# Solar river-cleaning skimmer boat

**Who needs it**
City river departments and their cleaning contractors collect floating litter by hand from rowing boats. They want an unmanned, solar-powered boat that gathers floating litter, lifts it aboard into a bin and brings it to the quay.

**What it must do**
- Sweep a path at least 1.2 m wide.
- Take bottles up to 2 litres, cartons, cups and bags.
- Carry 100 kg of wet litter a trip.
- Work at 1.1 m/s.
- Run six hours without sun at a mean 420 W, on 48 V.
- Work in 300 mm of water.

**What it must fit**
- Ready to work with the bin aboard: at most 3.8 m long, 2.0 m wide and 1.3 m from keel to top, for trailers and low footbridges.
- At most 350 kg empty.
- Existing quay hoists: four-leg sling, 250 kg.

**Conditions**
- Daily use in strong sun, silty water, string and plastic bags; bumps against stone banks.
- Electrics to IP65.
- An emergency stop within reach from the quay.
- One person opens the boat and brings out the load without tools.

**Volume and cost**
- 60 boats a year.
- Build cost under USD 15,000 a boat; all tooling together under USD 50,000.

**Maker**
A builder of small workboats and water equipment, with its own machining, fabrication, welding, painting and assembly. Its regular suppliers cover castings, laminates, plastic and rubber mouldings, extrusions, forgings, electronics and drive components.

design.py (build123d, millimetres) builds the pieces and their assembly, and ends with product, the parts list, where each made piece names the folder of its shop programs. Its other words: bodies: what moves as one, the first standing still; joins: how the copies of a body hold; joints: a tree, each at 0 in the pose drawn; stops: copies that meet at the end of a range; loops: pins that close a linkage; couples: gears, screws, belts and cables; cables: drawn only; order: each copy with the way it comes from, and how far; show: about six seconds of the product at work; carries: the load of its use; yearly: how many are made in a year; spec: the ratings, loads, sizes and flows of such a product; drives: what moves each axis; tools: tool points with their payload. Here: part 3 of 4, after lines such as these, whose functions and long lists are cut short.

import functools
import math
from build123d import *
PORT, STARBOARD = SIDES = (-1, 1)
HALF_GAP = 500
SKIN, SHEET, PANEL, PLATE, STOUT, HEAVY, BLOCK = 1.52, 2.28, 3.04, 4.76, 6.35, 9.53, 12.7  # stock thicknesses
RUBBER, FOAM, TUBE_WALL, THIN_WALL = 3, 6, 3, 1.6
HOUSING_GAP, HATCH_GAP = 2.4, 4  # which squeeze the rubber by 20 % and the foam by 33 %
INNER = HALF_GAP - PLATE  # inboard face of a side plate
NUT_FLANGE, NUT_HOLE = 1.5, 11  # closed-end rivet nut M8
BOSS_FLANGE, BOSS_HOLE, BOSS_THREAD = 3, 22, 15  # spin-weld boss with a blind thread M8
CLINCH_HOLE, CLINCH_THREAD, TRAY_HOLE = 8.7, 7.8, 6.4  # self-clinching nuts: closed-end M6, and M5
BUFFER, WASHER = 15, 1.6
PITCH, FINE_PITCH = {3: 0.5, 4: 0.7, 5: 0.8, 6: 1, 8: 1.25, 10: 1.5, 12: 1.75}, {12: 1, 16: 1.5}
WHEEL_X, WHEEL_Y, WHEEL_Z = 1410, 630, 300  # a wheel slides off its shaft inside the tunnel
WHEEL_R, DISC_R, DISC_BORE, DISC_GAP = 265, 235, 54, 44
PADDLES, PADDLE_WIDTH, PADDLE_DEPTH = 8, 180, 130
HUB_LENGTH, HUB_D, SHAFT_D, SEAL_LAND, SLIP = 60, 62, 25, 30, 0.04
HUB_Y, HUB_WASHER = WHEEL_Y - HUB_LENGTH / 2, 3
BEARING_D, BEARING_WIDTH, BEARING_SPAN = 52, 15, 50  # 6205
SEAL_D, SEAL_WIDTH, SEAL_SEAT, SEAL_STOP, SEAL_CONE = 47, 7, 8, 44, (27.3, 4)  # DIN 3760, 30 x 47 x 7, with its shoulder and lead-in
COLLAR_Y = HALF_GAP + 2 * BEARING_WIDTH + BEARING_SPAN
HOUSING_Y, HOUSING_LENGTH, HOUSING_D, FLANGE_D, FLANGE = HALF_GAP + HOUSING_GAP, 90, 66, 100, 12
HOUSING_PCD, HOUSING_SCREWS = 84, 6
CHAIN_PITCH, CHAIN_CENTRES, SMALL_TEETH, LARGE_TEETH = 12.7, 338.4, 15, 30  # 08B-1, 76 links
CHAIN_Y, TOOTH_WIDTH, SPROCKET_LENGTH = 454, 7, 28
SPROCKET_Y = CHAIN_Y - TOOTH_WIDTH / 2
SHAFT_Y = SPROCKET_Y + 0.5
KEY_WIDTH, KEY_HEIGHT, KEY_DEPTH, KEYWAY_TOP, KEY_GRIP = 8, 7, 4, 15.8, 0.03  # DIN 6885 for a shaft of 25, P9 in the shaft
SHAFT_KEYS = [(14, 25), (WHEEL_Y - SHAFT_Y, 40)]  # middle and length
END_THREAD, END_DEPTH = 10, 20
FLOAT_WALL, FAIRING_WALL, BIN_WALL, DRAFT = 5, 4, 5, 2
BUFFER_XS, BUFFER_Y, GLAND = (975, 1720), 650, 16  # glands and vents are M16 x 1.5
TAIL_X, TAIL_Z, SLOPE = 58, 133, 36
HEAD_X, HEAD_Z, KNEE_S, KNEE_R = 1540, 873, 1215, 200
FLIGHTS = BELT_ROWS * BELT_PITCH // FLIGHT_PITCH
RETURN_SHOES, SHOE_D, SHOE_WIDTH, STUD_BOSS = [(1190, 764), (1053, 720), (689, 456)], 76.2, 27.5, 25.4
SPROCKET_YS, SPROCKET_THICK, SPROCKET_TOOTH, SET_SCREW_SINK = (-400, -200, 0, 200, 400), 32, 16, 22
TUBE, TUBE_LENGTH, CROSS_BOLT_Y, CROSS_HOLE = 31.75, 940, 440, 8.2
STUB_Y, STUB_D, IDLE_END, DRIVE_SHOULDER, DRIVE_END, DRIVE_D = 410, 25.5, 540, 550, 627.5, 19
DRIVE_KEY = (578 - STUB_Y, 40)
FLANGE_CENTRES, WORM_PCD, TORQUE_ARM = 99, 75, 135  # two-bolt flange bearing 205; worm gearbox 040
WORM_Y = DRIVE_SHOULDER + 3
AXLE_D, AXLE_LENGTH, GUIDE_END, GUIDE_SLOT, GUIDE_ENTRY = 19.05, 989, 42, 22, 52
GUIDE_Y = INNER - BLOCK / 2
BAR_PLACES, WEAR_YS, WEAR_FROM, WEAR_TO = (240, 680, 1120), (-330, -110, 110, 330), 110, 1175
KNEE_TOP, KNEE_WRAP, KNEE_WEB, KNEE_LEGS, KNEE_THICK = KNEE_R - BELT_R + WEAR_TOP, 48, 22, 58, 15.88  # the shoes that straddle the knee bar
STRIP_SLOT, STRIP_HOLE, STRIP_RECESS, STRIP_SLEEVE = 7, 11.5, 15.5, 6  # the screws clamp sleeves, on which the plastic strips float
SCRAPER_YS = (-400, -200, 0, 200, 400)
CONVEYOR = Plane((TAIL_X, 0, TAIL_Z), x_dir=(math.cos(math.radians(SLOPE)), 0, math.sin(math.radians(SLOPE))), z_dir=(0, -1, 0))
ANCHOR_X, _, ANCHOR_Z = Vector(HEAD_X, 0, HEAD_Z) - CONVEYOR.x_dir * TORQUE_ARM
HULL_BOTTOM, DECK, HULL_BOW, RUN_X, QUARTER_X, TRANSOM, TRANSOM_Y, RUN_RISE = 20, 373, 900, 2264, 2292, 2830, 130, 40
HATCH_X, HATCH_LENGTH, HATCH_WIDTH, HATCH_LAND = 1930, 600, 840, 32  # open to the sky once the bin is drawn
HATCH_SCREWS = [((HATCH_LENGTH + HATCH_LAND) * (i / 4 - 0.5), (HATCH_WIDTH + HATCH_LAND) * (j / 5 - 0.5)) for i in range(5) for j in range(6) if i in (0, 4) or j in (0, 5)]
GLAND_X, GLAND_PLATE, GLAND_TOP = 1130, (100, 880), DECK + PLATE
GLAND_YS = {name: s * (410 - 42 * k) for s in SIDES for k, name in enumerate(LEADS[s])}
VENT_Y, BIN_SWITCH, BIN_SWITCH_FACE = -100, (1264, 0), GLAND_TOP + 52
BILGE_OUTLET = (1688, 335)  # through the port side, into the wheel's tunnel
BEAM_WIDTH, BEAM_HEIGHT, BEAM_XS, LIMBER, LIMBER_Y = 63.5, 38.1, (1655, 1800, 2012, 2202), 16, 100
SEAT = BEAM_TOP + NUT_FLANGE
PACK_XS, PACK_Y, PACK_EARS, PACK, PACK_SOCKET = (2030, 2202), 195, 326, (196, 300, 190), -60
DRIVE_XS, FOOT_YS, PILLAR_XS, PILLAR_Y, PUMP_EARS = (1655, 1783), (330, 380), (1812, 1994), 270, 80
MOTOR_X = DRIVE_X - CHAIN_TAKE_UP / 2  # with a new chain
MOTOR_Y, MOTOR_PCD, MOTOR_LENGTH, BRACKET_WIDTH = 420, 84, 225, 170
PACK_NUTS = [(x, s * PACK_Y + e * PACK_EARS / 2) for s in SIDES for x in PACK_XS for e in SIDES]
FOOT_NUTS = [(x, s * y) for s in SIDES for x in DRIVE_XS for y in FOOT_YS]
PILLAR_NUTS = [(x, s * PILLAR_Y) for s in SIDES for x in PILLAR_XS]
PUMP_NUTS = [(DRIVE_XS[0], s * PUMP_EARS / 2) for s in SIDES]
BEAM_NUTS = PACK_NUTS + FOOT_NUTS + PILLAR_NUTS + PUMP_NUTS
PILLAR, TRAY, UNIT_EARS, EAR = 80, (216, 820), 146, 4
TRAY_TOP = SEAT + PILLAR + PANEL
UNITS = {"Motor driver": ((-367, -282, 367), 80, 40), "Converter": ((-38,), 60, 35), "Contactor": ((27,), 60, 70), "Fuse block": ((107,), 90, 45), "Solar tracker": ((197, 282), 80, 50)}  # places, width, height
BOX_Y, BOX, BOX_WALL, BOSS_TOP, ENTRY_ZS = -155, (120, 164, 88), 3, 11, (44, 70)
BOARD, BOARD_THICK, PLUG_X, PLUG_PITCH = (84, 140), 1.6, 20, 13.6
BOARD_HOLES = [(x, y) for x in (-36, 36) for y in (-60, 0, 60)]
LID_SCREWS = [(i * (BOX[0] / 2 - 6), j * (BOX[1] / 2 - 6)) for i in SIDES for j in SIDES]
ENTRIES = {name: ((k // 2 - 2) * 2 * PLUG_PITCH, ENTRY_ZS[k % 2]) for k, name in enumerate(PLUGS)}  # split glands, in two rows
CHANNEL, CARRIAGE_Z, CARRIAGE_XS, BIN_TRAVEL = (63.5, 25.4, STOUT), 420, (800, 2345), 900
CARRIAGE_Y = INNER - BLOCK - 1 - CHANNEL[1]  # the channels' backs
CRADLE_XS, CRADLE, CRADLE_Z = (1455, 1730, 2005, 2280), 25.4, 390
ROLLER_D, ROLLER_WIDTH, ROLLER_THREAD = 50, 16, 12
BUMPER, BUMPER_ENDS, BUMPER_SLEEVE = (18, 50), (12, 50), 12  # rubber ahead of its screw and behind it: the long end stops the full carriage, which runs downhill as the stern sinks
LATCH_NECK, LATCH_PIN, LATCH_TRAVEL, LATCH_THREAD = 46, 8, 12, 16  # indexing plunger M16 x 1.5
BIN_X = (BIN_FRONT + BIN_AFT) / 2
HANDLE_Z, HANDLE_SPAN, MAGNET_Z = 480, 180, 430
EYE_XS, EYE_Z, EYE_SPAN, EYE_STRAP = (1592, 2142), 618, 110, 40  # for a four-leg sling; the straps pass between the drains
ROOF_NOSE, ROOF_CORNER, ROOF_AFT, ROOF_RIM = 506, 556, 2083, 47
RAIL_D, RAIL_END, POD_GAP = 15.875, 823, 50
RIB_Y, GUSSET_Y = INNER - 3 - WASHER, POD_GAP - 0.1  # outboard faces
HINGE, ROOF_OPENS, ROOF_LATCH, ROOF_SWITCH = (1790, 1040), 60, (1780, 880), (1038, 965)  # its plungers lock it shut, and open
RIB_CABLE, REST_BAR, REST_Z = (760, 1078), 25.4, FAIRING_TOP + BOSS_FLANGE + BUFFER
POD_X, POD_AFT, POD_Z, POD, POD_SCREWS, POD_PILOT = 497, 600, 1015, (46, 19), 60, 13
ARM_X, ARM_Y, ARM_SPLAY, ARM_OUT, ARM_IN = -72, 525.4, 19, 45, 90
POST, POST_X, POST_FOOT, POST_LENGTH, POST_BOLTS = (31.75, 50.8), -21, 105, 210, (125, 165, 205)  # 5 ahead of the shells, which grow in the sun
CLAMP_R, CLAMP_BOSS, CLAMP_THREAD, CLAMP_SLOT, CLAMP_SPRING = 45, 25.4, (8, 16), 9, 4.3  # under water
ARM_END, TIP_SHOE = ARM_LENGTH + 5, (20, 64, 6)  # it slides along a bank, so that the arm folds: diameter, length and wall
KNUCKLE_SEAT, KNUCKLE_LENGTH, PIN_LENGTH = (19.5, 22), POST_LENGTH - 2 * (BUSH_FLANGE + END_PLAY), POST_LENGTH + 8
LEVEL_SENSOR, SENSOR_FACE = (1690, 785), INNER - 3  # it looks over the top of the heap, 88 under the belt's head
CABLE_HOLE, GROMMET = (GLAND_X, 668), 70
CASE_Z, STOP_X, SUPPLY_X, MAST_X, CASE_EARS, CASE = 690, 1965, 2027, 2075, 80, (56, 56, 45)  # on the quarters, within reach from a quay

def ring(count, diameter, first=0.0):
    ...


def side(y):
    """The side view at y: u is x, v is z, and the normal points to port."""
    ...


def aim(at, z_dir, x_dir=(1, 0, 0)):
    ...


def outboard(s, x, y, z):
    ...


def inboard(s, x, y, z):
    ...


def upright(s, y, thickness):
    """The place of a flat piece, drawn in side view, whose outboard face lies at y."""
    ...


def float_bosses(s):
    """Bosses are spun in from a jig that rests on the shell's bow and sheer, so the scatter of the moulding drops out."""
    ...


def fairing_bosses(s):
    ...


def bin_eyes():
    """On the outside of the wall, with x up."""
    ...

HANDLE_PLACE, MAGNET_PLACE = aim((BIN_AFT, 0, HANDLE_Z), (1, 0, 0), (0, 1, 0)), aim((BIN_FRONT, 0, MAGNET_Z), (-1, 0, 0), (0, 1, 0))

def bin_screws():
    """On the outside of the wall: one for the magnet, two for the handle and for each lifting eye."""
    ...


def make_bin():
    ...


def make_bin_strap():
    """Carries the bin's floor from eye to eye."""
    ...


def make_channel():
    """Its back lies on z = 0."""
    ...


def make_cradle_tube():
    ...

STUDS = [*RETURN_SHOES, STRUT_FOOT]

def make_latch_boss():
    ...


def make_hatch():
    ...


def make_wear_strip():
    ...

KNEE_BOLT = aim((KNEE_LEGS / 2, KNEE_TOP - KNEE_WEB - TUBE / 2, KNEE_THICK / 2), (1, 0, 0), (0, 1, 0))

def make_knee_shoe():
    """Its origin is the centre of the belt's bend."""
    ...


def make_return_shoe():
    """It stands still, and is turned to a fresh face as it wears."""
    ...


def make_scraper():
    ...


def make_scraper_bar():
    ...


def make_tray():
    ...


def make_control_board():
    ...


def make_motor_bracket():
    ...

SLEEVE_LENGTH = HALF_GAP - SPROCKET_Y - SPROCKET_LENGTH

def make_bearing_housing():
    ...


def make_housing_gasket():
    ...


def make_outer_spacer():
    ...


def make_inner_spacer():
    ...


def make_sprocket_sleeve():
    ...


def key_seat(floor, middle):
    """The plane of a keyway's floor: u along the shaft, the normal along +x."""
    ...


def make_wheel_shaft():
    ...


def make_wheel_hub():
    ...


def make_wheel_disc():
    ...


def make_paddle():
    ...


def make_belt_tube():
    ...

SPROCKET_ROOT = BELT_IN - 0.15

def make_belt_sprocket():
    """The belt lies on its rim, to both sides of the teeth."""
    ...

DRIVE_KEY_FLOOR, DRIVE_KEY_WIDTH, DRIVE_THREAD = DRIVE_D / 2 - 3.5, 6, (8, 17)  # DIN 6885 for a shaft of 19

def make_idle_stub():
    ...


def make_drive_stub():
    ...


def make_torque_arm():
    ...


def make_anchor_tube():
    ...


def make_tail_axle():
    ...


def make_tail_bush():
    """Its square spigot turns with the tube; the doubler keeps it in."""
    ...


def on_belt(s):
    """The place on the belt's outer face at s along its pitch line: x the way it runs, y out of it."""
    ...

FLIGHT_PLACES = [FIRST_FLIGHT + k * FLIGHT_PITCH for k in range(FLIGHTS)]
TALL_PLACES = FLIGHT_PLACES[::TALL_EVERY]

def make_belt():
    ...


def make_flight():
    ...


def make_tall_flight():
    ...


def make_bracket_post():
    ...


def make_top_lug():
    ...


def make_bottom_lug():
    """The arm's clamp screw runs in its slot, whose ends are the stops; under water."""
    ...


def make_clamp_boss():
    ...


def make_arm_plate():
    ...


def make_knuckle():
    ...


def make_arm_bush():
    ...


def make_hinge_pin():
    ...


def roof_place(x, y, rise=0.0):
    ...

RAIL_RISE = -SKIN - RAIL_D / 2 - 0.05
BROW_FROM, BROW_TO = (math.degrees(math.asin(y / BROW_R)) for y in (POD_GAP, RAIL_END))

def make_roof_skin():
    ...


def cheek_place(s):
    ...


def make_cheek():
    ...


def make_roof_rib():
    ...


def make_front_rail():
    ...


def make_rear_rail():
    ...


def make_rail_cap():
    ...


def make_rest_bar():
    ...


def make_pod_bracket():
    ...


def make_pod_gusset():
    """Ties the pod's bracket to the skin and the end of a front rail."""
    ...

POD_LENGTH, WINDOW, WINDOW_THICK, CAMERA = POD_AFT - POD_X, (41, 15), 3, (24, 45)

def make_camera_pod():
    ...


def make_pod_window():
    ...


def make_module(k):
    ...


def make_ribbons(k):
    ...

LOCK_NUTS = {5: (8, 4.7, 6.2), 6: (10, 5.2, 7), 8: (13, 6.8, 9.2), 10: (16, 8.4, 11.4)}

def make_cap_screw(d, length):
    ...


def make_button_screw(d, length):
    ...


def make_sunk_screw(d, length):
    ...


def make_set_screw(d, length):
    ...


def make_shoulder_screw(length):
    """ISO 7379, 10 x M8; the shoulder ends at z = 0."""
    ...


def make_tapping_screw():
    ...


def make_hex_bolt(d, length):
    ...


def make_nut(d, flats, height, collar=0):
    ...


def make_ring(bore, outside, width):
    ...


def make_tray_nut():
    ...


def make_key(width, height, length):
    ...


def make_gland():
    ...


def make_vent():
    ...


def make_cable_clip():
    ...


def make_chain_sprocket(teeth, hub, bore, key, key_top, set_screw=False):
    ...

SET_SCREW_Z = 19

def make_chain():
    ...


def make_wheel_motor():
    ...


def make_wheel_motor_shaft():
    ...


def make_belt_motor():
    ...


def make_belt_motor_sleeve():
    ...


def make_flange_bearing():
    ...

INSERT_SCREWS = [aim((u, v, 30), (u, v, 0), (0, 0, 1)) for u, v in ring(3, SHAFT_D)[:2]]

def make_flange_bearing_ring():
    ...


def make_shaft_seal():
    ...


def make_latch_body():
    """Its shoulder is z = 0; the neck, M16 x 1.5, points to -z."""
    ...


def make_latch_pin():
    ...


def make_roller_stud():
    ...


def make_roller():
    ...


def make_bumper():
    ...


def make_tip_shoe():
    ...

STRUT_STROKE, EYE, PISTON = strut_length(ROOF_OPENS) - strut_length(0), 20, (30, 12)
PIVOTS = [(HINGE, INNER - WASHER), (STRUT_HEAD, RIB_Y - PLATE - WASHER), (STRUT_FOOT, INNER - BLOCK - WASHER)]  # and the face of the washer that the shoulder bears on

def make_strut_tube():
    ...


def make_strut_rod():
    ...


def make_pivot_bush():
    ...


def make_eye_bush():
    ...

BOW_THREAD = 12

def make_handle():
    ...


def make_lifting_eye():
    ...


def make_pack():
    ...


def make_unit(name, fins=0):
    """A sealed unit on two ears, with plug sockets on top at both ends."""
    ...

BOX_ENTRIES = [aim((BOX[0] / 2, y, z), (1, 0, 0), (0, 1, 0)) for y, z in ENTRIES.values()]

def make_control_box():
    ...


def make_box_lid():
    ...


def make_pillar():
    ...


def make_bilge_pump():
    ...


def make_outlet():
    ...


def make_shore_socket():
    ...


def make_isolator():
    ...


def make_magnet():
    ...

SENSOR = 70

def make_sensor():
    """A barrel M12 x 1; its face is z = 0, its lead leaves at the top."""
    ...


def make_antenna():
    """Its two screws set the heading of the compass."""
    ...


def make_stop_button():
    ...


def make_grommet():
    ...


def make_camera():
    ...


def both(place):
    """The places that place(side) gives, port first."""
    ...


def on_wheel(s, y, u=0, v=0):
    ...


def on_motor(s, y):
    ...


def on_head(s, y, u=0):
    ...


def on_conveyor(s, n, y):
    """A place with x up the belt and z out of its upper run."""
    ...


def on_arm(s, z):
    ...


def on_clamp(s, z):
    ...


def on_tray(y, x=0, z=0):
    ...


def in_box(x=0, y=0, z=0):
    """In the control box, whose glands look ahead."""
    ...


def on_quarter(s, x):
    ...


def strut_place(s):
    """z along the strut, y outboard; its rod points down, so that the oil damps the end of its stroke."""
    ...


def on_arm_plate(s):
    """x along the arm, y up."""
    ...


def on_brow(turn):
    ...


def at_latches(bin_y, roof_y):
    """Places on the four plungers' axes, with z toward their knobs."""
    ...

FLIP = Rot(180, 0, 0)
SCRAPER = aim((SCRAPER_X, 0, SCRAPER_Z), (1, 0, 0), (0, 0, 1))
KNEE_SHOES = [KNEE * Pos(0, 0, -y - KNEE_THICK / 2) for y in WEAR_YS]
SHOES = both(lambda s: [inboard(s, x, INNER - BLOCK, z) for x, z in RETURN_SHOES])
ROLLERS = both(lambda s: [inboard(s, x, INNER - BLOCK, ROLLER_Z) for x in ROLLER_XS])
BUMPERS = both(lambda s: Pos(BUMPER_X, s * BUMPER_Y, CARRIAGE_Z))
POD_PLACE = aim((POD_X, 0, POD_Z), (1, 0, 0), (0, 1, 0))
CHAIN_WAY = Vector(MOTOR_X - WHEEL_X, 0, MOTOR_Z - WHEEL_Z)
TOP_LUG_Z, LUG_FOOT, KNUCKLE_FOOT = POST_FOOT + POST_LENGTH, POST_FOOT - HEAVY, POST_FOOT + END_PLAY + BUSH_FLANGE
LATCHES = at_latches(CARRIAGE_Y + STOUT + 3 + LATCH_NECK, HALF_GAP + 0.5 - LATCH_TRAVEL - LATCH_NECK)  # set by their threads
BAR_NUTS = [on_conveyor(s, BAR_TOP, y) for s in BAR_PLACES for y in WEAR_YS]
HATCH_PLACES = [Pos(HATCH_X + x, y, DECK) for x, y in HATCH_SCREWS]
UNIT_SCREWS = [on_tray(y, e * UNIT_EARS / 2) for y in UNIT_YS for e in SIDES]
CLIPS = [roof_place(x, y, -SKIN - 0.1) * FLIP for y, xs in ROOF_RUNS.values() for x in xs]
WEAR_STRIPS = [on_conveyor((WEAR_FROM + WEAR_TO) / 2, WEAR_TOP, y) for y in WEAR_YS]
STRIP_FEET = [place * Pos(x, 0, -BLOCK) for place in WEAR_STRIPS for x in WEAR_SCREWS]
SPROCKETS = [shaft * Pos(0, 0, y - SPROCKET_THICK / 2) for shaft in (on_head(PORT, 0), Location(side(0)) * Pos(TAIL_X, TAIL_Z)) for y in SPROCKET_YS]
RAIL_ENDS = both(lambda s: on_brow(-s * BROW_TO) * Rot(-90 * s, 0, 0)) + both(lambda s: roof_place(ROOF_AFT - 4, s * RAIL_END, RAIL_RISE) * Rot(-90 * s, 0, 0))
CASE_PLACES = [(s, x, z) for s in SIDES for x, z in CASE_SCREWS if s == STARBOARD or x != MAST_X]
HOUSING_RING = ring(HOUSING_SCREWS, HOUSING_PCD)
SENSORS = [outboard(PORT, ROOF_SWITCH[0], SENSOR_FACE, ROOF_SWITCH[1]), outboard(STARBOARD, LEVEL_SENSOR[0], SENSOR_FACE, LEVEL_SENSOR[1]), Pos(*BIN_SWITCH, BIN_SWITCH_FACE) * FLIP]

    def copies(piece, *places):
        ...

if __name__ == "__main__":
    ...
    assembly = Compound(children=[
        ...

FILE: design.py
        *copies(make_ring(6.4, 10, HATCH_GAP), HATCH_PLACES),  # Hatch spacer
        *copies(make_hatch(), Pos(HATCH_X, 0, DECK + HATCH_GAP)),  # Hatch
        *copies(make_hex_bolt(6, 16), [place * Pos(0, 0, HATCH_GAP + PANEL) for place in HATCH_PLACES]),  # Hatch screw
        *copies(make_wear_strip(), WEAR_STRIPS),  # Wear strip
        *copies(make_ring(8.2, STRIP_HOLE - 0.5, STRIP_SLEEVE), STRIP_FEET),  # Strip sleeve
        *copies(make_button_screw(8, 16), [place * Pos(0, 0, STRIP_SLEEVE) for place in STRIP_FEET]),  # Strip screw

        *copies(make_knee_shoe(), KNEE_SHOES),  # Knee shoe
        *copies(make_cap_screw(6, 70), [place * KNEE_BOLT for place in KNEE_SHOES]),  # Knee screw
        *copies(make_nut(6, *LOCK_NUTS[6]), [place * KNEE_BOLT * Pos(0, 0, -KNEE_LEGS) * FLIP for place in KNEE_SHOES]),  # Knee nut
        *copies(make_return_shoe(), SHOES),  # Return shoe
        *copies(make_sunk_screw(8, 40), [place * Pos(0, 0, SHOE_WIDTH - 0.04) for place in SHOES]),  # Shoe screw
        *copies(make_scraper(), SCRAPER),  # Scraper
        *copies(make_scraper_bar(), SCRAPER * Pos(0, 0, RUBBER)),  # Scraper bar
        *copies(make_button_screw(5, 20), [SCRAPER * Pos(0, y, RUBBER + PANEL) for y in SCRAPER_YS]),  # Scraper screw
        *copies(make_nut(5, *LOCK_NUTS[5]), [SCRAPER * Pos(0, y, -PLATE) * FLIP for y in SCRAPER_YS]),  # Scraper nut

        *copies(make_bearing_housing(), both(lambda s: on_wheel(s, HOUSING_Y))),  # Bearing housing
        *copies(make_housing_gasket(), both(lambda s: on_wheel(s, HALF_GAP))),  # Housing gasket
        *copies(make_cap_screw(6, 25), both(lambda s: [on_wheel(s, HOUSING_Y + FLANGE, u, v) for u, v in HOUSING_RING])),  # Housing screw
        *copies(make_ring(34.5, BEARING_D, BEARING_WIDTH), both(lambda s: [on_wheel(s, y) for y in (COLLAR_Y - BEARING_WIDTH, HALF_GAP)])),  # Bearing outer ring
        *copies(make_ring(SHAFT_D, 33.6, BEARING_WIDTH), both(lambda s: [on_wheel(s, y) for y in (COLLAR_Y - BEARING_WIDTH, HALF_GAP)])),  # Bearing inner ring
        *copies(make_outer_spacer(), both(lambda s: on_wheel(s, HALF_GAP + BEARING_WIDTH))),  # Outer spacer
        *copies(make_inner_spacer(), both(lambda s: on_wheel(s, HALF_GAP + BEARING_WIDTH))),  # Inner spacer
        *copies(make_shaft_seal(), both(lambda s: on_wheel(s, HOUSING_Y + HOUSING_LENGTH - SEAL_SEAT))),  # Shaft seal
        *copies(make_wheel_shaft(), both(lambda s: on_wheel(s, SHAFT_Y))),  # Wheel shaft
        *copies(make_key(KEY_WIDTH, KEY_HEIGHT, SHAFT_KEYS[0][1]), both(lambda s: on_wheel(s, SHAFT_Y) * Location(key_seat(SHAFT_D / 2 - KEY_DEPTH, SHAFT_KEYS[0][0])))),  # Sprocket key
        *copies(make_key(KEY_WIDTH, KEY_HEIGHT, SHAFT_KEYS[1][1]), both(lambda s: on_wheel(s, SHAFT_Y) * Location(key_seat(SHAFT_D / 2 - KEY_DEPTH, SHAFT_KEYS[1][0])))),  # Wheel key
        *copies(make_sprocket_sleeve(), both(lambda s: on_wheel(s, HALF_GAP - SLEEVE_LENGTH))),  # Sprocket sleeve
        *copies(make_chain_sprocket(LARGE_TEETH, 60, SHAFT_D, KEY_WIDTH, KEYWAY_TOP), both(lambda s: on_wheel(s, SPROCKET_Y))),  # Large sprocket
        *copies(make_ring(SHAFT_D + 0.2, 42, HUB_WASHER), both(lambda s: on_wheel(s, HUB_Y - HUB_WASHER))),  # Hub washer
        *copies(make_wheel_hub(), both(lambda s: on_wheel(s, HUB_Y))),  # Wheel hub
        *copies(make_wheel_disc(), both(lambda s: [on_wheel(s, y) for y in (WHEEL_Y - DISC_GAP / 2 - PANEL, WHEEL_Y + DISC_GAP / 2)])),  # Wheel disc
        *copies(make_paddle(), both(lambda s: [on_wheel(s, WHEEL_Y) * Rot(0, 0, 360 * k / PADDLES) * Pos(WHEEL_R - PADDLE_DEPTH / 2, PLATE / 2, 0) * Rot(90, 0, 0) for k in range(PADDLES)])),  # Paddle
        *copies(make_ring(11, 34, 3), both(lambda s: [on_wheel(s, SPROCKET_Y) * FLIP, on_wheel(s, HUB_Y + HUB_LENGTH)])),  # End washer
        *copies(make_hex_bolt(END_THREAD, 20), both(lambda s: [on_wheel(s, SPROCKET_Y - 3) * FLIP, on_wheel(s, HUB_Y + HUB_LENGTH + 3)])),  # End screw
        *copies(make_motor_bracket(), both(lambda s: aim((MOTOR_X, 0, SEAT), (0, 0, 1), (0, s, 0)))),  # Motor bracket
        *copies(make_wheel_motor(), both(lambda s: on_motor(s, MOTOR_Y))),  # Wheel motor
        *copies(make_wheel_motor_shaft(), both(lambda s: on_motor(s, MOTOR_Y))),  # Wheel motor shaft
        *copies(make_cap_screw(6, 16), both(lambda s: [on_motor(s, MOTOR_Y + STOUT) * Pos(u, v) for u, v in ring(4, MOTOR_PCD, 45)]) + [on_head(PORT, WORM_Y - PLATE) * Pos(u, v) * FLIP for u, v in ring(4, WORM_PCD, 45)]),  # Motor screw
        *copies(make_chain_sprocket(SMALL_TEETH, 45, 20, 6, 12.8, True), both(lambda s: on_motor(s, CHAIN_Y + TOOTH_WIDTH / 2) * FLIP)),  # Small sprocket
        *copies(make_set_screw(6, 12), both(lambda s: on_motor(s, CHAIN_Y + TOOTH_WIDTH / 2 - SET_SCREW_Z) * aim((-22, 0, 0), (-1, 0, 0), (0, 1, 0))) + [place * aim((0, TUBE / 2 + 12, SPROCKET_THICK / 2), (0, 1, 0)) for place in SPROCKETS]),  # Set screw
        *copies(make_chain(), both(lambda s: aim((WHEEL_X, s * CHAIN_Y, WHEEL_Z), (0, 1, 0), CHAIN_WAY))),  # Chain
        *copies(make_ring(8.4, 16, 1.6), [Pos(x, y, SEAT + STOUT) for x, y in FOOT_NUTS]),  # Foot washer
        *copies(make_cap_screw(8, 20), [Pos(x, y, SEAT + STOUT + 1.6) for x, y in FOOT_NUTS] + [Pos(x, y, SEAT + 5) for x, y in PACK_NUTS + PUMP_NUTS]),  # Foot screw

        *copies(make_belt_tube(), on_head(PORT, 0), Location(side(0)) * Pos(TAIL_X, TAIL_Z)),  # Belt tube
        *copies(make_belt_sprocket(), SPROCKETS),  # Belt sprocket
        *copies(make_drive_stub(), on_head(PORT, STUB_Y)),  # Drive stub
        *copies(make_idle_stub(), on_head(STARBOARD, STUB_Y)),  # Idle stub
        *copies(make_cap_screw(8, 45), both(lambda s: on_head(s, CROSS_BOLT_Y, TUBE / 2) * Rot(0, 90, 0))),  # Cross bolt
        *copies(make_nut(8, *LOCK_NUTS[8]), both(lambda s: on_head(s, CROSS_BOLT_Y, -TUBE / 2) * Rot(0, -90, 0))),  # Lock nut
        *copies(make_flange_bearing(), both(lambda s: on_head(s, HALF_GAP))),  # Flange bearing
        *copies(make_flange_bearing_ring(), both(lambda s: on_head(s, HALF_GAP + 1))),  # Flange bearing ring
        *copies(make_set_screw(6, 6), both(lambda s: [on_head(s, HALF_GAP + 1) * seat * Pos(0, 0, 6) for seat in INSERT_SCREWS])),  # Insert screw
        *copies(make_button_screw(10, 30), both(lambda s: [on_head(s, INNER, e * FLANGE_CENTRES / 2) * FLIP for e in SIDES])),  # Flange screw
        *copies(make_nut(10, *LOCK_NUTS[10]), both(lambda s: [on_head(s, HALF_GAP + 13, e * FLANGE_CENTRES / 2) for e in SIDES]) + [outboard(PORT, ANCHOR_X, WORM_Y, ANCHOR_Z)]),  # Flange nut
        *copies(make_belt_motor(), on_head(PORT, WORM_Y) * Rot(0, 0, 180)),  # Belt motor
        *copies(make_belt_motor_sleeve(), on_head(PORT, DRIVE_SHOULDER)),  # Belt motor sleeve
        *copies(make_key(DRIVE_KEY_WIDTH, DRIVE_KEY_WIDTH, DRIVE_KEY[1]), on_head(PORT, STUB_Y) * Location(key_seat(DRIVE_KEY_FLOOR, DRIVE_KEY[0]))),  # Drive key
        *copies(make_ring(9, 28, 3), on_head(PORT, DRIVE_END + 0.5)),  # Drive washer
        *copies(make_hex_bolt(8, 16), on_head(PORT, DRIVE_END + 3.5)),  # Drive screw
        *copies(make_torque_arm(), on_head(PORT, WORM_Y - PLATE) * Rot(0, 0, 180 + SLOPE)),  # Torque arm
        *copies(make_anchor_tube(), outboard(PORT, ANCHOR_X, HALF_GAP, ANCHOR_Z)),  # Anchor tube
        *copies(make_button_screw(10, 70), inboard(PORT, ANCHOR_X, INNER, ANCHOR_Z)),  # Anchor screw
        *copies(make_tail_axle(), Location(CONVEYOR)),  # Tail axle
        *copies(make_tail_bush(), both(lambda s: outboard(s, TAIL_X, TUBE_LENGTH / 2, TAIL_Z))),  # Tail bush
        *copies(make_cap_screw(6, 70), both(lambda s: on_conveyor(-GUIDE_END, 0, s * GUIDE_Y) * Rot(0, -90, 0))),  # Take-up screw
        *copies(make_belt(), Location(side(0))),  # Belt
        *copies(make_flight(), [Location(side(0)) * on_belt(s) for s in FLIGHT_PLACES if s not in TALL_PLACES]),  # Flight
        *copies(make_tall_flight(), [Location(side(0)) * on_belt(s) for s in TALL_PLACES]),  # Tall flight

        *copies(make_bracket_post(), both(lambda s: aim((POST_X, s * ARM_Y, POST_FOOT), (0, 0, 1), (s, 0, 0)))),  # Bracket post
        *copies(make_top_lug(), both(lambda s: on_arm(s, TOP_LUG_Z))),  # Top lug
        *copies(make_bottom_lug(), on_arm(PORT, POST_FOOT) * FLIP, on_arm(STARBOARD, LUG_FOOT)),  # Bottom lug
        *copies(make_sunk_screw(8, 35), both(lambda s: [inboard(s, POST_X, INNER - BLOCK + 0.04, z) for z in POST_BOLTS])),  # Post screw
        *copies(make_arm_plate(), both(lambda s: on_arm_plate(s) * Pos(0, 0, -HEAVY / 2))),  # Arm plate
        *copies(make_tip_shoe(), both(lambda s: on_arm_plate(s) * Pos(ARM_END, 0))),  # Tip shoe
        *copies(make_clamp_boss(), both(lambda s: on_clamp(s, POST_FOOT))),  # Clamp boss
        *copies(make_knuckle(), both(lambda s: on_arm(s, KNUCKLE_FOOT))),  # Knuckle
        *copies(make_arm_bush(), both(lambda s: [on_arm(s, KNUCKLE_FOOT) * FLIP, on_arm(s, KNUCKLE_FOOT + KNUCKLE_LENGTH)])),  # Arm bush
        *copies(make_hinge_pin(), both(lambda s: on_arm(s, TOP_LUG_Z - PIN_LENGTH))),  # Hinge pin
        *copies(make_sunk_screw(8, 25), both(lambda s: on_arm(s, TOP_LUG_Z + HEAVY - 0.04))),  # Pin screw
        *copies(make_ring(8.2, 23, CLAMP_SPRING), both(lambda s: on_clamp(s, LUG_FOOT - CLAMP_SPRING))),  # Clamp washer
        *copies(make_hex_bolt(8, 25), both(lambda s: on_clamp(s, LUG_FOOT - CLAMP_SPRING) * FLIP)),  # Clamp screw

        *copies(make_roller_stud(), ROLLERS),  # Roller stud
        *copies(make_roller(), ROLLERS),  # Roller
        *copies(make_channel(), both(lambda s: outboard(s, 0, CARRIAGE_Y, CARRIAGE_Z))),  # Channel
        *copies(make_cradle_tube(), [Pos(x, 0, CRADLE_Z + CRADLE) for x in CRADLE_XS]),  # Cradle tube
        *copies(make_bumper(), BUMPERS),  # Bumper
        *copies(make_ring(8.2, BUMPER_SLEEVE, BUMPER[1]), [place * Pos(0, 0, -BUMPER[1] / 2) for place in BUMPERS]),  # Bumper sleeve
        *copies(make_cap_screw(8, 75), [place * Pos(0, 0, CHANNEL[0] / 2) for place in BUMPERS]),  # Bumper screw
        *copies(make_nut(8, *LOCK_NUTS[8]), [place * FLIP * Pos(0, 0, CHANNEL[0] / 2) for place in BUMPERS]),  # Bumper nut
        *copies(make_bin()),  # Bin
        *copies(make_handle(), HANDLE_PLACE),  # Handle
        *copies(make_bin_strap(), [Pos(x, 0, 0) for x in EYE_XS]),  # Bin strap
        *copies(make_lifting_eye(), [place * Pos(0, 0, SHEET) for place in bin_eyes()]),  # Lifting eye
        *copies(make_magnet(), MAGNET_PLACE),  # Bin magnet
        *copies(make_ring(9, 28, 3), [place * FLIP * Pos(0, 0, BIN_WALL) for place in bin_screws()]),  # Bin washer
        *copies(make_button_screw(8, 16), [place * FLIP * Pos(0, 0, BIN_WALL + 3) for place in bin_screws()[:3]]),  # Bin screw
        *copies(make_button_screw(8, 20), [place * FLIP * Pos(0, 0, BIN_WALL + 3) for place in bin_screws()[3:]]),  # Eye screw
        *copies(make_latch_boss(), at_latches(INNER - BLOCK, RIB_Y - PLATE)),  # Latch boss
        *copies(make_latch_body(), LATCHES),  # Latch body
        *copies(make_latch_pin(), LATCHES),  # Latch pin
        *copies(make_nut(LATCH_THREAD, 24, 8), at_latches(HALF_GAP, RIB_Y - PLATE - BLOCK)),  # Latch nut

        *copies(make_roof_skin()),  # Roof skin
        *copies(make_cheek(), both(cheek_place)),  # Cheek
        *copies(make_roof_rib(), both(lambda s: upright(s, RIB_Y, PLATE))),  # Roof rib
        *copies(make_front_rail(), on_brow(BROW_TO), on_brow(-BROW_FROM)),  # Front rail
        *copies(make_rear_rail(), roof_place(ROOF_AFT - 4, -RAIL_END, RAIL_RISE) * Rot(-90, 0, 0)),  # Rear rail
        *copies(make_rail_cap(), RAIL_ENDS),  # Rail cap
        *copies(make_rest_bar(), both(lambda s: [aim((x, s * RIB_Y, REST_Z + REST_BAR / 2), (0, 0, 1), (0, s, 0)) for x in BUFFER_XS])),  # Rest bar
        *copies(make_pod_bracket(), POD_PLACE * Pos(0, 0, POD_LENGTH)),  # Pod bracket
        *copies(make_pod_gusset(), both(lambda s: upright(s, GUSSET_Y, PANEL))),  # Pod gusset
        *copies(make_cable_clip(), CLIPS),  # Cable clip
        *copies(make_camera_pod(), POD_PLACE),  # Camera pod
        *copies(make_pod_window(), POD_PLACE),  # Pod window
        *copies(make_camera(), POD_PLACE * Pos(0, 0, WINDOW_THICK + 0.2)),  # Camera
        *copies(make_tapping_screw(), both(lambda s: POD_PLACE * Pos(s * POD_SCREWS / 2, 0, POD_LENGTH + PANEL))),  # Pod screw
        *copies(make_module(0)),  # Front module
        *copies(make_ribbons(0)),  # Front ribbons
        *copies(make_module(1)),  # Rear module
        *copies(make_ribbons(1)),  # Rear ribbons
        *copies(make_pivot_bush(), both(lambda s: outboard(s, HINGE[0], RIB_Y, HINGE[1]))),  # Pivot bush
        *copies(make_ring(8.4, 16, WASHER), [outboard(s, x, face, z) for (x, z), face in PIVOTS for s in SIDES]),  # Pivot washer
        *copies(make_shoulder_screw(12), both(lambda s: inboard(s, HINGE[0], PIVOTS[0][1], HINGE[1]))),  # Hinge screw
        *copies(make_shoulder_screw(EYE), [inboard(s, x, face, z) for (x, z), face in PIVOTS[1:] for s in SIDES]),  # Strut screw
        *copies(make_nut(8, 13, 4), [outboard(s, x, face + WASHER + PLATE, z) for (x, z), face in PIVOTS[:2] for s in SIDES]),  # Pivot nut
        *copies(make_eye_bush(), [inboard(s, x, face, z) for (x, z), face in PIVOTS[1:] for s in SIDES]),  # Eye bush
        *copies(make_strut_tube(), both(strut_place)),  # Strut tube
        *copies(make_strut_rod(), both(strut_place)),  # Strut rod

        *copies(make_pack(), both(lambda s: Pos(sum(PACK_XS) / 2, s * PACK_Y, SEAT))),  # Battery pack
        *copies(make_bilge_pump(), Pos(DRIVE_XS[0], 0, SEAT)),  # Bilge pump
        *copies(make_pillar(), [Pos(x, y, SEAT) for x, y in PILLAR_NUTS]),  # Pillar
        *copies(make_tray(), on_tray(0, z=-PANEL)),  # Tray
        *copies(make_tray_nut(), [place * FLIP * Pos(0, 0, PANEL) for place in UNIT_SCREWS]),  # Tray nut
        *copies(make_button_screw(8, 16), [Pos(x, y, TRAY_TOP) for x, y in PILLAR_NUTS]),  # Tray screw
        *copies(make_unit("Motor driver", 7), [on_tray(y) for y in UNITS["Motor driver"][0]]),  # Motor driver
        *copies(make_unit("Converter", 5), [on_tray(y) for y in UNITS["Converter"][0]]),  # Converter
        *copies(make_unit("Contactor"), [on_tray(y) for y in UNITS["Contactor"][0]]),  # Contactor
        *copies(make_unit("Fuse block"), [on_tray(y) for y in UNITS["Fuse block"][0]]),  # Fuse block
        *copies(make_unit("Solar tracker", 7), [on_tray(y) for y in UNITS["Solar tracker"][0]]),  # Solar tracker
        *copies(make_control_box(), in_box()),  # Control box
        *copies(make_control_board(), in_box(z=BOSS_TOP)),  # Control board
        *copies(make_cap_screw(3, 8), [in_box(x, y, BOSS_TOP + BOARD_THICK) for x, y in BOARD_HOLES]),  # Board screw
        *copies(make_box_lid(), in_box(z=BOX[2])),  # Box lid
        *copies(make_cap_screw(4, 12), [in_box(x, y, BOX[2] + EAR) for x, y in LID_SCREWS]),  # Lid screw
        *copies(make_stop_button(), both(lambda s: on_quarter(s, STOP_X))),  # Stop button
        *copies(make_isolator(), on_quarter(PORT, SUPPLY_X)),  # Isolator
        *copies(make_shore_socket(), on_quarter(STARBOARD, SUPPLY_X)),  # Shore socket
        *copies(make_antenna(), Pos(MAST_X, HALF_GAP, CASE_Z)),  # Antenna
        *copies(make_button_screw(5, 16), [inboard(s, x, INNER, z) for s, x, z in CASE_PLACES]),  # Case screw
        *copies(make_nut(5, *LOCK_NUTS[5]), [outboard(s, x, HALF_GAP + EAR, z) for s, x, z in CASE_PLACES]),  # Case nut
        *copies(make_cap_screw(5, 10), [place * Pos(0, 0, EAR) for place in UNIT_SCREWS]),  # Unit screw
        *copies(make_gland(), [Pos(GLAND_X, y, GLAND_TOP) for y in GLAND_YS.values()] + [in_box() * place for place in BOX_ENTRIES] + [outboard(STARBOARD, RIB_CABLE[0], RIB_Y, RIB_CABLE[1])]),  # Gland
        *copies(make_outlet(), outboard(PORT, BILGE_OUTLET[0], HALF_GAP, BILGE_OUTLET[1])),  # Bilge outlet
        *copies(make_vent(), outboard(STARBOARD, BILGE_OUTLET[0], HALF_GAP, BILGE_OUTLET[1])),  # Blanking plug
        *copies(make_sensor(), SENSORS[0]),  # Roof switch
        *copies(make_sensor(), SENSORS[1]),  # Level sensor
        *copies(make_sensor(), SENSORS[2]),  # Bin switch
        *copies(make_nut(12, 18, 6), [place * Pos(0, 0, HALF_GAP - SENSOR_FACE) for place in SENSORS[:2]] + [Pos(*BIN_SWITCH, GLAND_TOP)]),  # Sensor nut
        *copies(make_grommet(), both(lambda s: outboard(s, CABLE_HOLE[0], INNER, CABLE_HOLE[1]))),  # Grommet
    ])


# The product

WHITE, GREY, BLACK, STEEL = "#f2f2f0 paint", "#8c8c8a paint", "#1c1c1c paint", "stainless steel"
SHEET_ALLOY, BAR_ALLOY, STAINLESS, ACETAL, EPDM = "aluminium 5052-H32", "aluminium 6061-T6", "stainless steel 316", "acetal (POM)", "rubber EPDM"
MADE = [  # material, finish, pieces
    ("HDPE", "#858786 plastic", ["Port float", "Starboard float"]),
    ("HDPE", "#f2f2f0 plastic", ["Port fairing", "Starboard fairing", "Bin"]),
    ("HDPE", "black plastic", ["Wear strip"]),
    (SHEET_ALLOY, WHITE, ["Side plate", "Hull bottom", "Stern plate", "Hull deck", "Bulkhead", "Port doubler", "Starboard doubler", "Float tab", "Gland plate", "Scraper beam", "Deflector", "Hatch", "Bin strap"]),
    (BAR_ALLOY, WHITE, ["Front beam", "Middle beam", "Aft beam", "Stern beam", "Tie bar", "Conveyor bar", "Knee bar", "Latch boss", "Roller boss", "Roller bar", "Stud boss"]),
    (SHEET_ALLOY, GREY, ["Roof skin", "Cheek", "Roof rib", "Rail cap", "Pod bracket", "Pod gusset", "Wheel disc", "Paddle"]),
    (BAR_ALLOY, GREY, ["Front rail", "Rear rail", "Rest bar", "Wheel hub"]),
    (SHEET_ALLOY, BLACK, ["Top lug", "Bottom lug", "Arm plate"]),
    (BAR_ALLOY, BLACK, ["Bracket post", "Knuckle", "Clamp boss"]),
    (SHEET_ALLOY, "aluminium", ["Motor bracket", "Tray", "Torque arm", "Scraper bar"]),
    (BAR_ALLOY, "aluminium", ["Bearing housing", "Outer spacer", "Anchor tube", "Channel", "Cradle tube"]),
    (STAINLESS, STEEL, ["Wheel shaft", "Inner spacer", "Sprocket sleeve", "Belt tube", "Drive stub", "Idle stub", "Tail axle", "Hinge pin"]),
    (ACETAL, "black plastic", ["Knee shoe", "Return shoe", "Tail bush", "Arm bush"]),
    (EPDM, "black rubber", ["Housing gasket", "Scraper"]),
    ("foam", "black rubber", ["Hatch gasket"]),  # closed-cell EPDM
    ("PA12", "#9a9a98 plastic", ["Camera pod"]),
    ("acrylic", "black plastic", ["Pod window"]),
    ("FR4", "green plastic", ["Control board"]),
]
FASTENERS = {  # stainless A4; every thread without a lock nut is set with threadlocker, which is listed as a join only at the shafts' ends and where it seals
    "Shell screw": "ISO7380 M8x20", "Hatch screw": "ISO4017 M6x16", "Strip screw": "ISO7380 M8x16", "Knee screw": "ISO4762 M6x70", "Knee nut": "ISO7040 M6", "Shoe screw": "ISO10642 M8x40",
    "Scraper screw": "ISO7380 M5x20", "Scraper nut": "ISO7040 M5", "Case screw": "ISO7380 M5x16", "Case nut": "ISO7040 M5", "Tray nut": "CLINCH M5",
    "Pivot washer": "ISO7089 M8", "Pivot nut": "ISO4035 M8", "Bumper screw": "ISO4762 M8x75", "Bumper nut": "ISO7040 M8",
    "Housing screw": "ISO4762 M6x25", "End screw": "ISO4017 M10x20", "Motor screw": "ISO4762 M6x16", "Set screw": "ISO4026 M6x12", "Insert screw": "ISO4026 M6x6", "Foot washer": "ISO7089 M8",
    "Foot screw": "ISO4762 M8x20", "Cross bolt": "ISO4762 M8x45", "Lock nut": "ISO7040 M8", "Flange screw": "ISO7380 M10x30", "Flange nut": "ISO7040 M10",
    "Drive screw": "ISO4017 M8x16", "Anchor screw": "ISO7380 M10x70", "Post screw": "ISO10642 M8x35", "Clamp screw": "ISO4017 M8x25",
    "Bin screw": "ISO7380 M8x16", "Eye screw": "ISO7380 M8x20", "Latch nut": "ISO4035 M16x1.5", "Pod screw": "TAPPING 4.2x16", "Tray screw": "ISO7380 M8x16", "Board screw": "ISO4762 M3x8",
    "Lid screw": "ISO4762 M4x12", "Unit screw": "ISO4762 M5x10", "Sensor nut": "ISO4035 M12x1", "Bearing outer ring": "BEARING 6205", "Bearing inner ring": "BEARING 6205",
}


def thread(male, d, start, end, pitch=None):
    point = lambda p: list(p) if isinstance(p, tuple) else [0, 0, p]
    return {"male": male, "d": d, "pitch": pitch or PITCH[d], "from": point(start), "to": point(end)}


def holes(d, places, start, end):
    return [thread(False, d, (x, y, start), (x, y, end)) for x, y in places]


def bought(name, material, grams, finish=None, threads=None):
    return {"bought": name, "material": material, "grams": grams, "finish": finish or material} | ({"threads": threads} if threads else {})


WHEEL_MOTOR = "brushless motor 48 V 400 W, 3000 rpm, with planetary gearbox 16:1, torque limiter and Hall sensors"
BELT_MOTOR = "brushless motor 48 V 150 W, 3000 rpm, with worm gearbox 040, 80:1, torque limiter and Hall sensors, IP66"
BELT = "mat-top conveyor chain of hinged polypropylene modules, pitch 40, 954 wide, with rubber-topped grip strips and flights"
MODULES = [f"flexible solar module, {end}, 200 W, 21 V, IP67" for end in ("front", "rear")]
LATCH, STRUT, FLANGE_BEARING = "spring indexing plunger M16x1.5 with rest position, pin 8, stroke 12, stainless", "gas strut 250 N, stainless, with eyes", "sealed two-bolt flange bearing 205, stainless insert"
ROLLER = "sealed stud track roller 50 x 16, M12, stainless with a polymer tyre, for 3 kN"
BOUGHT = {
    "Shell boss": bought("spin-weld boss for polyethylene tanks, with a blind brass thread M8", "HDPE", 14, "white plastic", [thread(False, 8, BOSS_FLANGE, BOSS_FLANGE - BOSS_THREAD)]),
    "Shell sleeve": bought("spacer sleeve 8.2 x 11 x 5", STAINLESS, 2, STEEL),
    "Shell washer": bought("washer ISO 7093 8", STAINLESS, 6, STEEL),
    "Rivet nut": bought("closed-end rivet nut M8, sealed under its head", STAINLESS, 9, STEEL, [thread(False, 8, NUT_FLANGE, -20)]),
    "Clinch nut": bought("closed-end self-clinching nut M6", STAINLESS, 8, STEEL, [thread(False, 6, -0.9, CLINCH_THREAD)]),
    "Hatch spacer": bought("spacer sleeve 6.4 x 10 x 4", STAINLESS, 2, STEEL),
    "Strip sleeve": bought("spacer sleeve 8.2 x 11 x 6", STAINLESS, 2, STEEL),
    "Vent": bought("pressure equalising plug M16x1.5 with membrane and O-ring, IP68", "PA6", 5, "black plastic", [thread(True, GLAND, 0, -8, 1.5)]),
    "Cable clip": bought("adhesive stand-off clip 25 x 25", "PA6", 3, "black plastic"),
    "Buffer": bought("rubber buffer 25 x 15 with stud M8", EPDM, 18, "black rubber", [thread(True, 8, 0, -14)]),
    "Antenna": bought("positioning receiver, compass and radio puck on a raked mast, CAN, 12 V 3 W, IP67", "ASA", 450, "white plastic"),
    "Shaft seal": bought("double lip shaft seal 30 x 47 x 7", "rubber NBR", 15, "black rubber"),

    "Sprocket key": bought("parallel key DIN 6885 A 8x7x25", STAINLESS, 10, STEEL),
    "Wheel key": bought("parallel key DIN 6885 A 8x7x40", STAINLESS, 17, STEEL),
    "Drive key": bought("parallel key DIN 6885 A 6x6x40", STAINLESS, 11, STEEL),
    "Large sprocket": bought("chain sprocket 08B-1, 30 teeth, bore 25, keyed", "steel C45", 900, "blackened steel"),
    "Small sprocket": bought("chain sprocket 08B-1, 15 teeth, bore 20, keyed", "steel C45", 300, "blackened steel", [thread(False, 6, (-22.5, 0, SET_SCREW_Z), (-10, 0, SET_SCREW_Z))]),
    "Chain": bought("roller chain 08B-1, 76 links", "steel C45", 670, "blackened steel"),
    "Hub washer": bought("supporting ring 25 x 42 x 3", STAINLESS, 21, STEEL),
    "End washer": bought("washer ISO 7094 10", STAINLESS, 19, STEEL),
    "Drive washer": bought("washer ISO 7094 8", STAINLESS, 13, STEEL),
    "Wheel motor": bought(WHEEL_MOTOR, "aluminium A380", 5100, "black paint", holes(6, ring(4, MOTOR_PCD, 45), 0, -14)),
    "Wheel motor shaft": bought(WHEEL_MOTOR, "steel C45", 150, "steel"),
    "Belt motor": bought(BELT_MOTOR, "aluminium A380", 3600, "#35588c paint", holes(6, ring(4, WORM_PCD, 45), 0, 14)),
    "Belt motor sleeve": bought(BELT_MOTOR, "steel C45", 400, "steel"),
    "Flange bearing": bought(FLANGE_BEARING, "PBT-GF30", 280, "white plastic"),
    "Flange bearing ring": bought(FLANGE_BEARING, "stainless steel 420", 110, STEEL, [thread(False, 6, tuple(seat.position), tuple((seat * Pos(0, 0, 4.5)).position)) for seat in INSERT_SCREWS]),
    "Belt sprocket": bought("sprocket of the conveyor chain's maker, 10 teeth, pitch circle 129.4, square bore 31.75", ACETAL, 220, "black plastic", [thread(False, 6, (0, SPROCKET_ROOT - SET_SCREW_SINK, SPROCKET_THICK / 2), (0, TUBE / 2 + 0.3, SPROCKET_THICK / 2))]),
    "Belt": bought(BELT, "PP", 18000, "#3c3c3c plastic"),
    "Flight": bought(BELT, "PP", 80, "#c8c8c8 plastic"),
    "Tall flight": bought(BELT, "PP", 180, "#c8c8c8 plastic"),
    "Take-up screw": bought("socket head screw M6 x 70, threaded up to its head", STAINLESS, 15, STEEL, [thread(True, 6, 0, -70)]),
    "Tip shoe": bought("clip-on round edge guard 20 of polyethylene, for plate of 10, 64 long", "HDPE", 11, "black plastic"),
    "Roller stud": bought(ROLLER, STAINLESS, 55, STEEL, [thread(True, ROLLER_THREAD, 0, -12)]),
    "Roller": bought(ROLLER, ACETAL, 75, "black plastic"),
    "Bumper": bought("solid rubber buffer block 18 x 50 x 62 with a hole of 12, 70 Shore A", EPDM, 58, "black rubber"),
    "Bumper sleeve": bought("spacer sleeve 8.2 x 12 x 50", STAINLESS, 24, STEEL),
    "Lifting eye": bought("bow pad eye 110 with threads M8, for 250 kg", STAINLESS, 170, STEEL, holes(8, [(s * EYE_SPAN / 2, 0) for s in SIDES], 0, BOW_THREAD)),
    "Pin screw": {"bought": "ISO10642 M8x25", "finish": "blackened steel", "material": STAINLESS},
    "Clamp washer": bought("nest of disc springs DIN 2093, 23 x 8.2, 3.6 kN at a height of 4.3", "stainless spring steel 301", 11, STEEL),
    "Bin washer": bought("washer ISO 7094 8", STAINLESS, 13, STEEL),
    "Bin magnet": bought("pot magnet 32 with thread M8, sealed", STAINLESS, 70, STEEL, [thread(False, 8, 0, 10)]),
    "Handle": bought("bow handle 180 with brass threads M8", "PA6-GF30", 110, "black plastic", holes(8, [(s * HANDLE_SPAN / 2, 0) for s in SIDES], 0, BOW_THREAD)),
    "Latch body": bought(LATCH, STAINLESS, 75, STEEL, [thread(True, LATCH_THREAD, 0, -LATCH_NECK, 1.5)]),
    "Latch pin": bought(LATCH, STAINLESS, 35, "black plastic"),
    "Camera": bought("camera with litter detection, CAN, 12 V 2 W, IP68", "aluminium 6061-T6", 50, "black paint"),
    "Front module": bought(MODULES[0], "PET", 3100, "#1f4aa0 plastic"),
    "Front ribbons": bought(MODULES[0], "copper", 120, "#e4e6ee paint"),
    "Rear module": bought(MODULES[1], "PET", 2900, "#1f4aa0 plastic"),
    "Rear ribbons": bought(MODULES[1], "copper", 120, "#e4e6ee paint"),
    "Stop button": bought("emergency stop button, 12 V 3 A, in a wall case, IP67", "PA6", 150, "red plastic"),
    "Pivot bush": bought("flanged polymer bush 10 x 12", ACETAL, 1, "black plastic"),
    "Eye bush": bought("polymer sleeve bush 10 x 12 x 20", ACETAL, 1, "black plastic"),
    "Hinge screw": bought("shoulder screw ISO 7379 10 x 12 M8", STAINLESS, 22, STEEL, [thread(True, 8, 0, -13)]),
    "Strut screw": bought("shoulder screw ISO 7379 10 x 20 M8", STAINLESS, 28, STEEL, [thread(True, 8, 0, -13)]),
    "Strut tube": bought(STRUT, STAINLESS, 260, STEEL),
    "Strut rod": bought(STRUT, STAINLESS, 150, "chrome"),
    "Battery pack": bought("lithium iron phosphate battery 48 V 30 Ah with protection board and thermistor, with handle, IP67", "ABS", 15000, "#2b2f36 plastic"),
    "Bilge pump": bought("bilge pump 12 V 24 W with float switch", "ABS", 420, "red plastic"),
    "Pillar": bought("hexagon spacer M8 x 80", "aluminium 6061-T6", 35, "aluminium", [thread(True, 8, 0, -14), thread(False, 8, PILLAR, PILLAR - 20)]),
    "Motor driver": bought("brushless motor driver 48 V 20 A, CAN, IP65", "aluminium 6063-T6", 420, "black paint"),
    "Converter": bought("converter 48 V to 12 V 60 W, IP67", "aluminium 6063-T6", 300, "aluminium"),
    "Contactor": bought("sealed contactor 48 V 100 A with precharge, coil 12 V 5.5 W, IP67", "PBT-GF30", 430, "black plastic"),
    "Fuse block": bought("fuse block 58 V with three bus bars: 60 A, 2 x 40 A, 2 x 25 A, 15 A, 3 x 10 A, 3 A, IP65", "PBT-GF30", 380, "#b03020 plastic"),
    "Solar tracker": bought("boost solar charge tracker 48 V 250 W, IP65", "aluminium 6063-T6", 400, "#2a62b8 paint"),
    "Control box": bought("enclosure base 120 x 164 x 88 with ten threads M16x1.5, IP66", "PC", 280, "light grey plastic", holes(3, BOARD_HOLES, BOSS_TOP, BOSS_TOP - 7) + holes(4, LID_SCREWS, BOX[2], BOX[2] - 12)
                          + [thread(False, GLAND, (BOX[0] / 2, y, z), (BOX[0] / 2 - BOX_WALL, y, z), 1.5) for y, z in ENTRIES.values()]),
    "Box lid": bought("enclosure lid 120 x 164 with seal", "PC", 90, "clear"),
    "Isolator": bought("battery isolator switch 48 V 100 A in a wall case, IP66", "PA6-GF30", 220, "red plastic"),
    "Gland": bought("split cable gland M16x1.5 for leads with plugs, 4 to 9, IP67", "PA6", 9, "black plastic", [thread(True, GLAND, 0, -8, 1.5)]),
    "Blanking plug": bought("blanking plug M16x1.5 with O-ring, IP68", "PA6", 4, "black plastic", [thread(True, GLAND, 0, -8, 1.5)]),
    "Bilge outlet": bought("hose outlet M16x1.5 with non-return flap", ACETAL, 12, "white plastic", [thread(True, 16, 0, -10, 1.5)]),
    "Shore socket": bought("charging socket 58 V 10 A with cap, in a wall case, IP67", "PA6", 120, "black plastic"),
    "Roof switch": bought("inductive proximity switch M12x1, 4 mm on aluminium, 12 V 200 mA, IP67", STAINLESS, 35, STEEL, [thread(True, 12, 0, SENSOR, 1)]),
    "Level sensor": bought("infrared level sensor M12x1, 12 V, IP67", STAINLESS, 35, STEEL, [thread(True, 12, 0, SENSOR, 1)]),
    "Bin switch": bought("magnetic reed switch M12x1, 30 mm, 12 V 200 mA, IP67", STAINLESS, 35, STEEL, [thread(True, 12, 0, SENSOR, 1)]),  # its thread is sealed with the threadlocker
    "Grommet": bought("rubber grommet for a hole of 70", EPDM, 11, "black rubber"),
}
PIECES = ({name: {"folder": name.lower().replace(" ", "_").replace("-", "_"), "material": material, "finish": finish} for material, finish, names in MADE for name in names}
          | {name: {"bought": size, "finish": STEEL} for name, size in FASTENERS.items()} | BOUGHT)
for name, d, places, depth in (("Side plate", 12, [ROOF_SWITCH, LEVEL_SENSOR], PLATE), ("Gland plate", 12, [(BIN_SWITCH[0] - GLAND_X, BIN_SWITCH[1])], PLATE), ("Latch boss", LATCH_THREAD, [(0, 0)], BLOCK)):
    PIECES[name]["threads"] = [thread(False, d, (x, y, 0), (x, y, depth), FINE_PITCH[d]) for x, y in places]


def named(piece, first=1, last=None):
    return [f"{piece}-{k}" for k in range(first, (last or first) + 1)]


def sided(s, piece, count=1, skip=0):
    """The copies on one side, where each side has count of them."""
    first = skip + 1 + count * (s == STARBOARD)
    return named(piece, first, first + count - 1)


def one(s, piece, skip=0):
    return sided(s, piece, 1, skip)[0]


def side_fittings(s):
    return [one(s, "Latch boss"), *sided(s, "Stud boss", len(STUDS)), one(s, "Roller boss"), one(s, "Roller bar")]


HAND = {PORT: "port", STARBOARD: "starboard"}
PER_SHAFT, RIB_GLAND = len(SPROCKET_YS), f"Gland-{len(GLAND_YS) + len(ENTRIES) + 1}"
PER_FLOAT, PER_FAIRING = len(float_bosses(PORT)), len(fairing_bosses(PORT))
SHELLS = {f"{hand.title()} {kind}": sided(s, "Shell boss", count, skip) for kind, count, skip in (("float", PER_FLOAT, 0), ("fairing", PER_FAIRING, 2 * PER_FLOAT)) for s, hand in HAND.items()}
BEAMS, BULKHEADS, BARS = ["Front beam-1", "Middle beam-1", "Aft beam-1", "Stern beam-1"], named("Bulkhead", 1, 2), named("Conveyor bar", 1, len(BAR_PLACES))
WEAR_NUTS = named("Rivet nut", len(BEAM_NUTS) + 1, len(BEAM_NUTS) + len(BAR_NUTS))
HATCH_NUTS = named("Clinch nut", 2 * HOUSING_SCREWS + 1, 2 * HOUSING_SCREWS + len(HATCH_SCREWS))
CRADLE_TUBES, TRAY_NUTS, CABLE_CLIPS = named("Cradle tube", 1, len(CRADLE_XS)), named("Tray nut", 1, len(UNIT_SCREWS)), named("Cable clip", 1, len(CLIPS))
BELT_FLIGHTS = named("Flight", 1, FLIGHTS - len(TALL_PLACES)) + named("Tall flight", 1, len(TALL_PLACES))
BIN_WASHERS, BIN_SCREWS = named("Bin washer", 1, len(bin_screws())), named("Bin screw", 1, 3) + named("Eye screw", 1, len(bin_screws()) - 3)
SPANNING = ["Tie bar-1", *BARS, "Knee bar-1", "Scraper beam-1"]
CROSS_MEMBERS = ["Hull bottom-1", "Stern plate-1", "Hull deck-1", *BEAMS, *BULKHEADS, *SPANNING]
ROOF_FRAME = [*named("Cheek", 1, 2), *named("Roof rib", 1, 2), *named("Front rail", 1, 2), "Rear rail-1", "Pod bracket-1", *named("Pod gusset", 1, 2)]

BODIES = {
    "hull": ["Hull bottom-1"],
    "head roller": ["Belt tube-1", *named("Belt sprocket", 1, PER_SHAFT), *named("Set screw", 3, 2 + PER_SHAFT), "Drive stub-1", "Idle stub-1", *named("Cross bolt", 1, 2), *named("Lock nut", 1, 2),
                    *named("Flange bearing ring", 1, 2), *named("Insert screw", 1, 4), "Belt motor sleeve-1", "Drive key-1", "Drive washer-1", "Drive screw-1"],
    "tail roller": ["Belt tube-2", *named("Belt sprocket", PER_SHAFT + 1, 2 * PER_SHAFT), *named("Set screw", 3 + PER_SHAFT, 2 + 2 * PER_SHAFT), *named("Tail bush", 1, 2)],
    "bin": [*CRADLE_TUBES, *[copy for piece in ("Channel", "Bumper", "Bumper sleeve", "Bumper screw", "Bumper nut") for copy in named(piece, 1, 2)], "Bin-1", "Handle-1", "Bin magnet-1", *named("Lifting eye", 1, 4), *named("Bin strap", 1, len(EYE_XS)), *BIN_WASHERS, *BIN_SCREWS],
    "roof": ["Roof skin-1", *ROOF_FRAME, *named("Rest bar", 1, 4), "Camera pod-1", "Pod window-1", "Camera-1", *named("Pod screw", 1, 2), "Front module-1", "Front ribbons-1", "Rear module-1", "Rear ribbons-1",
             *named("Pivot bush", 1, 2), *named("Strut screw", 1, 2), *named("Pivot washer", 3, 4), *named("Pivot nut", 3, 4), *named("Latch boss", 3, 4), *named("Latch body", 3, 4), *named("Latch nut", 3, 4),
             *named("Rail cap", 1, 4), *CABLE_CLIPS, RIB_GLAND],
} | {f"track roller {k}": [f"Roller-{k}"] for k in range(1, len(ROLLERS) + 1)}
JOINS = [[plate, member, "weld"] for plate in named("Side plate", 1, 2) for member in CROSS_MEMBERS]
JOINS += [["Hull bottom-1", part, "weld"] for part in ("Hull deck-1", "Stern plate-1", *BEAMS, *BULKHEADS)]
JOINS += [["Hull deck-1", part, "weld"] for part in ("Gland plate-1", "Stern plate-1", *BULKHEADS)]
JOINS += [[channel, cradle, "weld"] for channel in named("Channel", 1, 2) for cradle in CRADLE_TUBES] + [["Bin-1", cradle, "rests"] for cradle in CRADLE_TUBES]
JOINS += [["Roof skin-1", part, "weld"] for part in ROOF_FRAME]
JOINS += [["Belt-1", flight, "weld"] for flight in BELT_FLIGHTS]  # the flights are moulded in one with their modules, and travel with the belt
JOINS += [["Hull deck-1", nut, "press"] for nut in HATCH_NUTS]
JOINS += [[f"{name}-1", boss, "weld"] for name, bosses in SHELLS.items() for boss in bosses]
JOINS += [[beam, f"Rivet nut-{k}", "crimp"] for k, (x, _) in enumerate(BEAM_NUTS, 1) for beam, middle in zip(BEAMS, BEAM_XS) if abs(x - middle) < BEAM_WIDTH / 2]
JOINS += [[BARS[k // len(WEAR_YS)], nut, "crimp"] for k, nut in enumerate(WEAR_NUTS)]
JOINS += [["Tray-1", nut, "press"] for nut in TRAY_NUTS] + [["Roof skin-1", clip, "glue"] for clip in CABLE_CLIPS]
JOINS += [["Roof skin-1", "Front module-1", "glue"], ["Roof skin-1", "Rear module-1", "glue"], ["Camera pod-1", "Pod window-1", "glue"], ["Camera pod-1", "Camera-1", "glue"], ["Drive stub-1", "Drive key-1", "press"], ["Drive stub-1", "Drive screw-1", "glue"], ["Gland plate-1", "Bin switch-1", "glue"]]
JOINTS = [
    {"name": "belt", "type": "hinge", "on": "hull", "moves": "head roller", "at": [HEAD_X, 0, HEAD_Z], "axis": [0, 1, 0]},
    {"name": "belt tail", "type": "hinge", "on": "hull", "moves": "tail roller", "at": [TAIL_X, 0, TAIL_Z], "axis": [0, 1, 0]},
    # Drawn and locked, the bin is clear of roof and belt, and the quay's hoist lifts it off its carriage.
    {"name": "bin", "type": "slide", "on": "hull", "moves": "bin", "at": [BIN_X, 0, CARRIAGE_Z], "axis": [1, 0, 0], "range": [0, BIN_TRAVEL], "after": {f"{hand} bin latch": LATCH_TRAVEL for hand in HAND.values()}},
    *[{"name": f"track roller {k}", "type": "hinge", "on": "hull", "moves": f"track roller {k}", "at": list(place.position), "axis": [0, 1, 0]} for k, place in enumerate(ROLLERS, 1)],
    {"name": "roof", "type": "hinge", "on": "hull", "moves": "roof", "at": [HINGE[0], 0, HINGE[1]], "axis": [0, 1, 0], "range": [0, ROOF_OPENS], "holds_by": ["Strut tube-1", "Strut rod-1"], "after": {f"{hand} roof latch": LATCH_TRAVEL for hand in HAND.values()}},
]
STOPS = [{"joint": "bin", "at": 0, "between": ["Bumper-1", "Roller-1"]}, {"joint": "bin", "at": BIN_TRAVEL, "between": ["Bumper-1", "Roller-2"]},
         {"joint": "roof", "at": 0, "between": ["Rest bar-1", "Buffer-1"]}, {"joint": "roof", "at": ROOF_OPENS, "between": ["Strut rod-1", "Strut tube-1"]}]
COUPLES = [{"follows": "belt tail", "drive": "belt", "between": [f"Belt sprocket-{PER_SHAFT + 3}", "Belt sprocket-3"], "belt": "Belt-1"}]
DRIVES = [{"joint": "belt", "by": ["Belt motor-1", "Belt motor sleeve-1"], "rated": 21, "peak": 39, "speed": 225}]  # 0.48 N m x 80 x 0.55; the belt runs 0.25 m/s
LOOPS = []
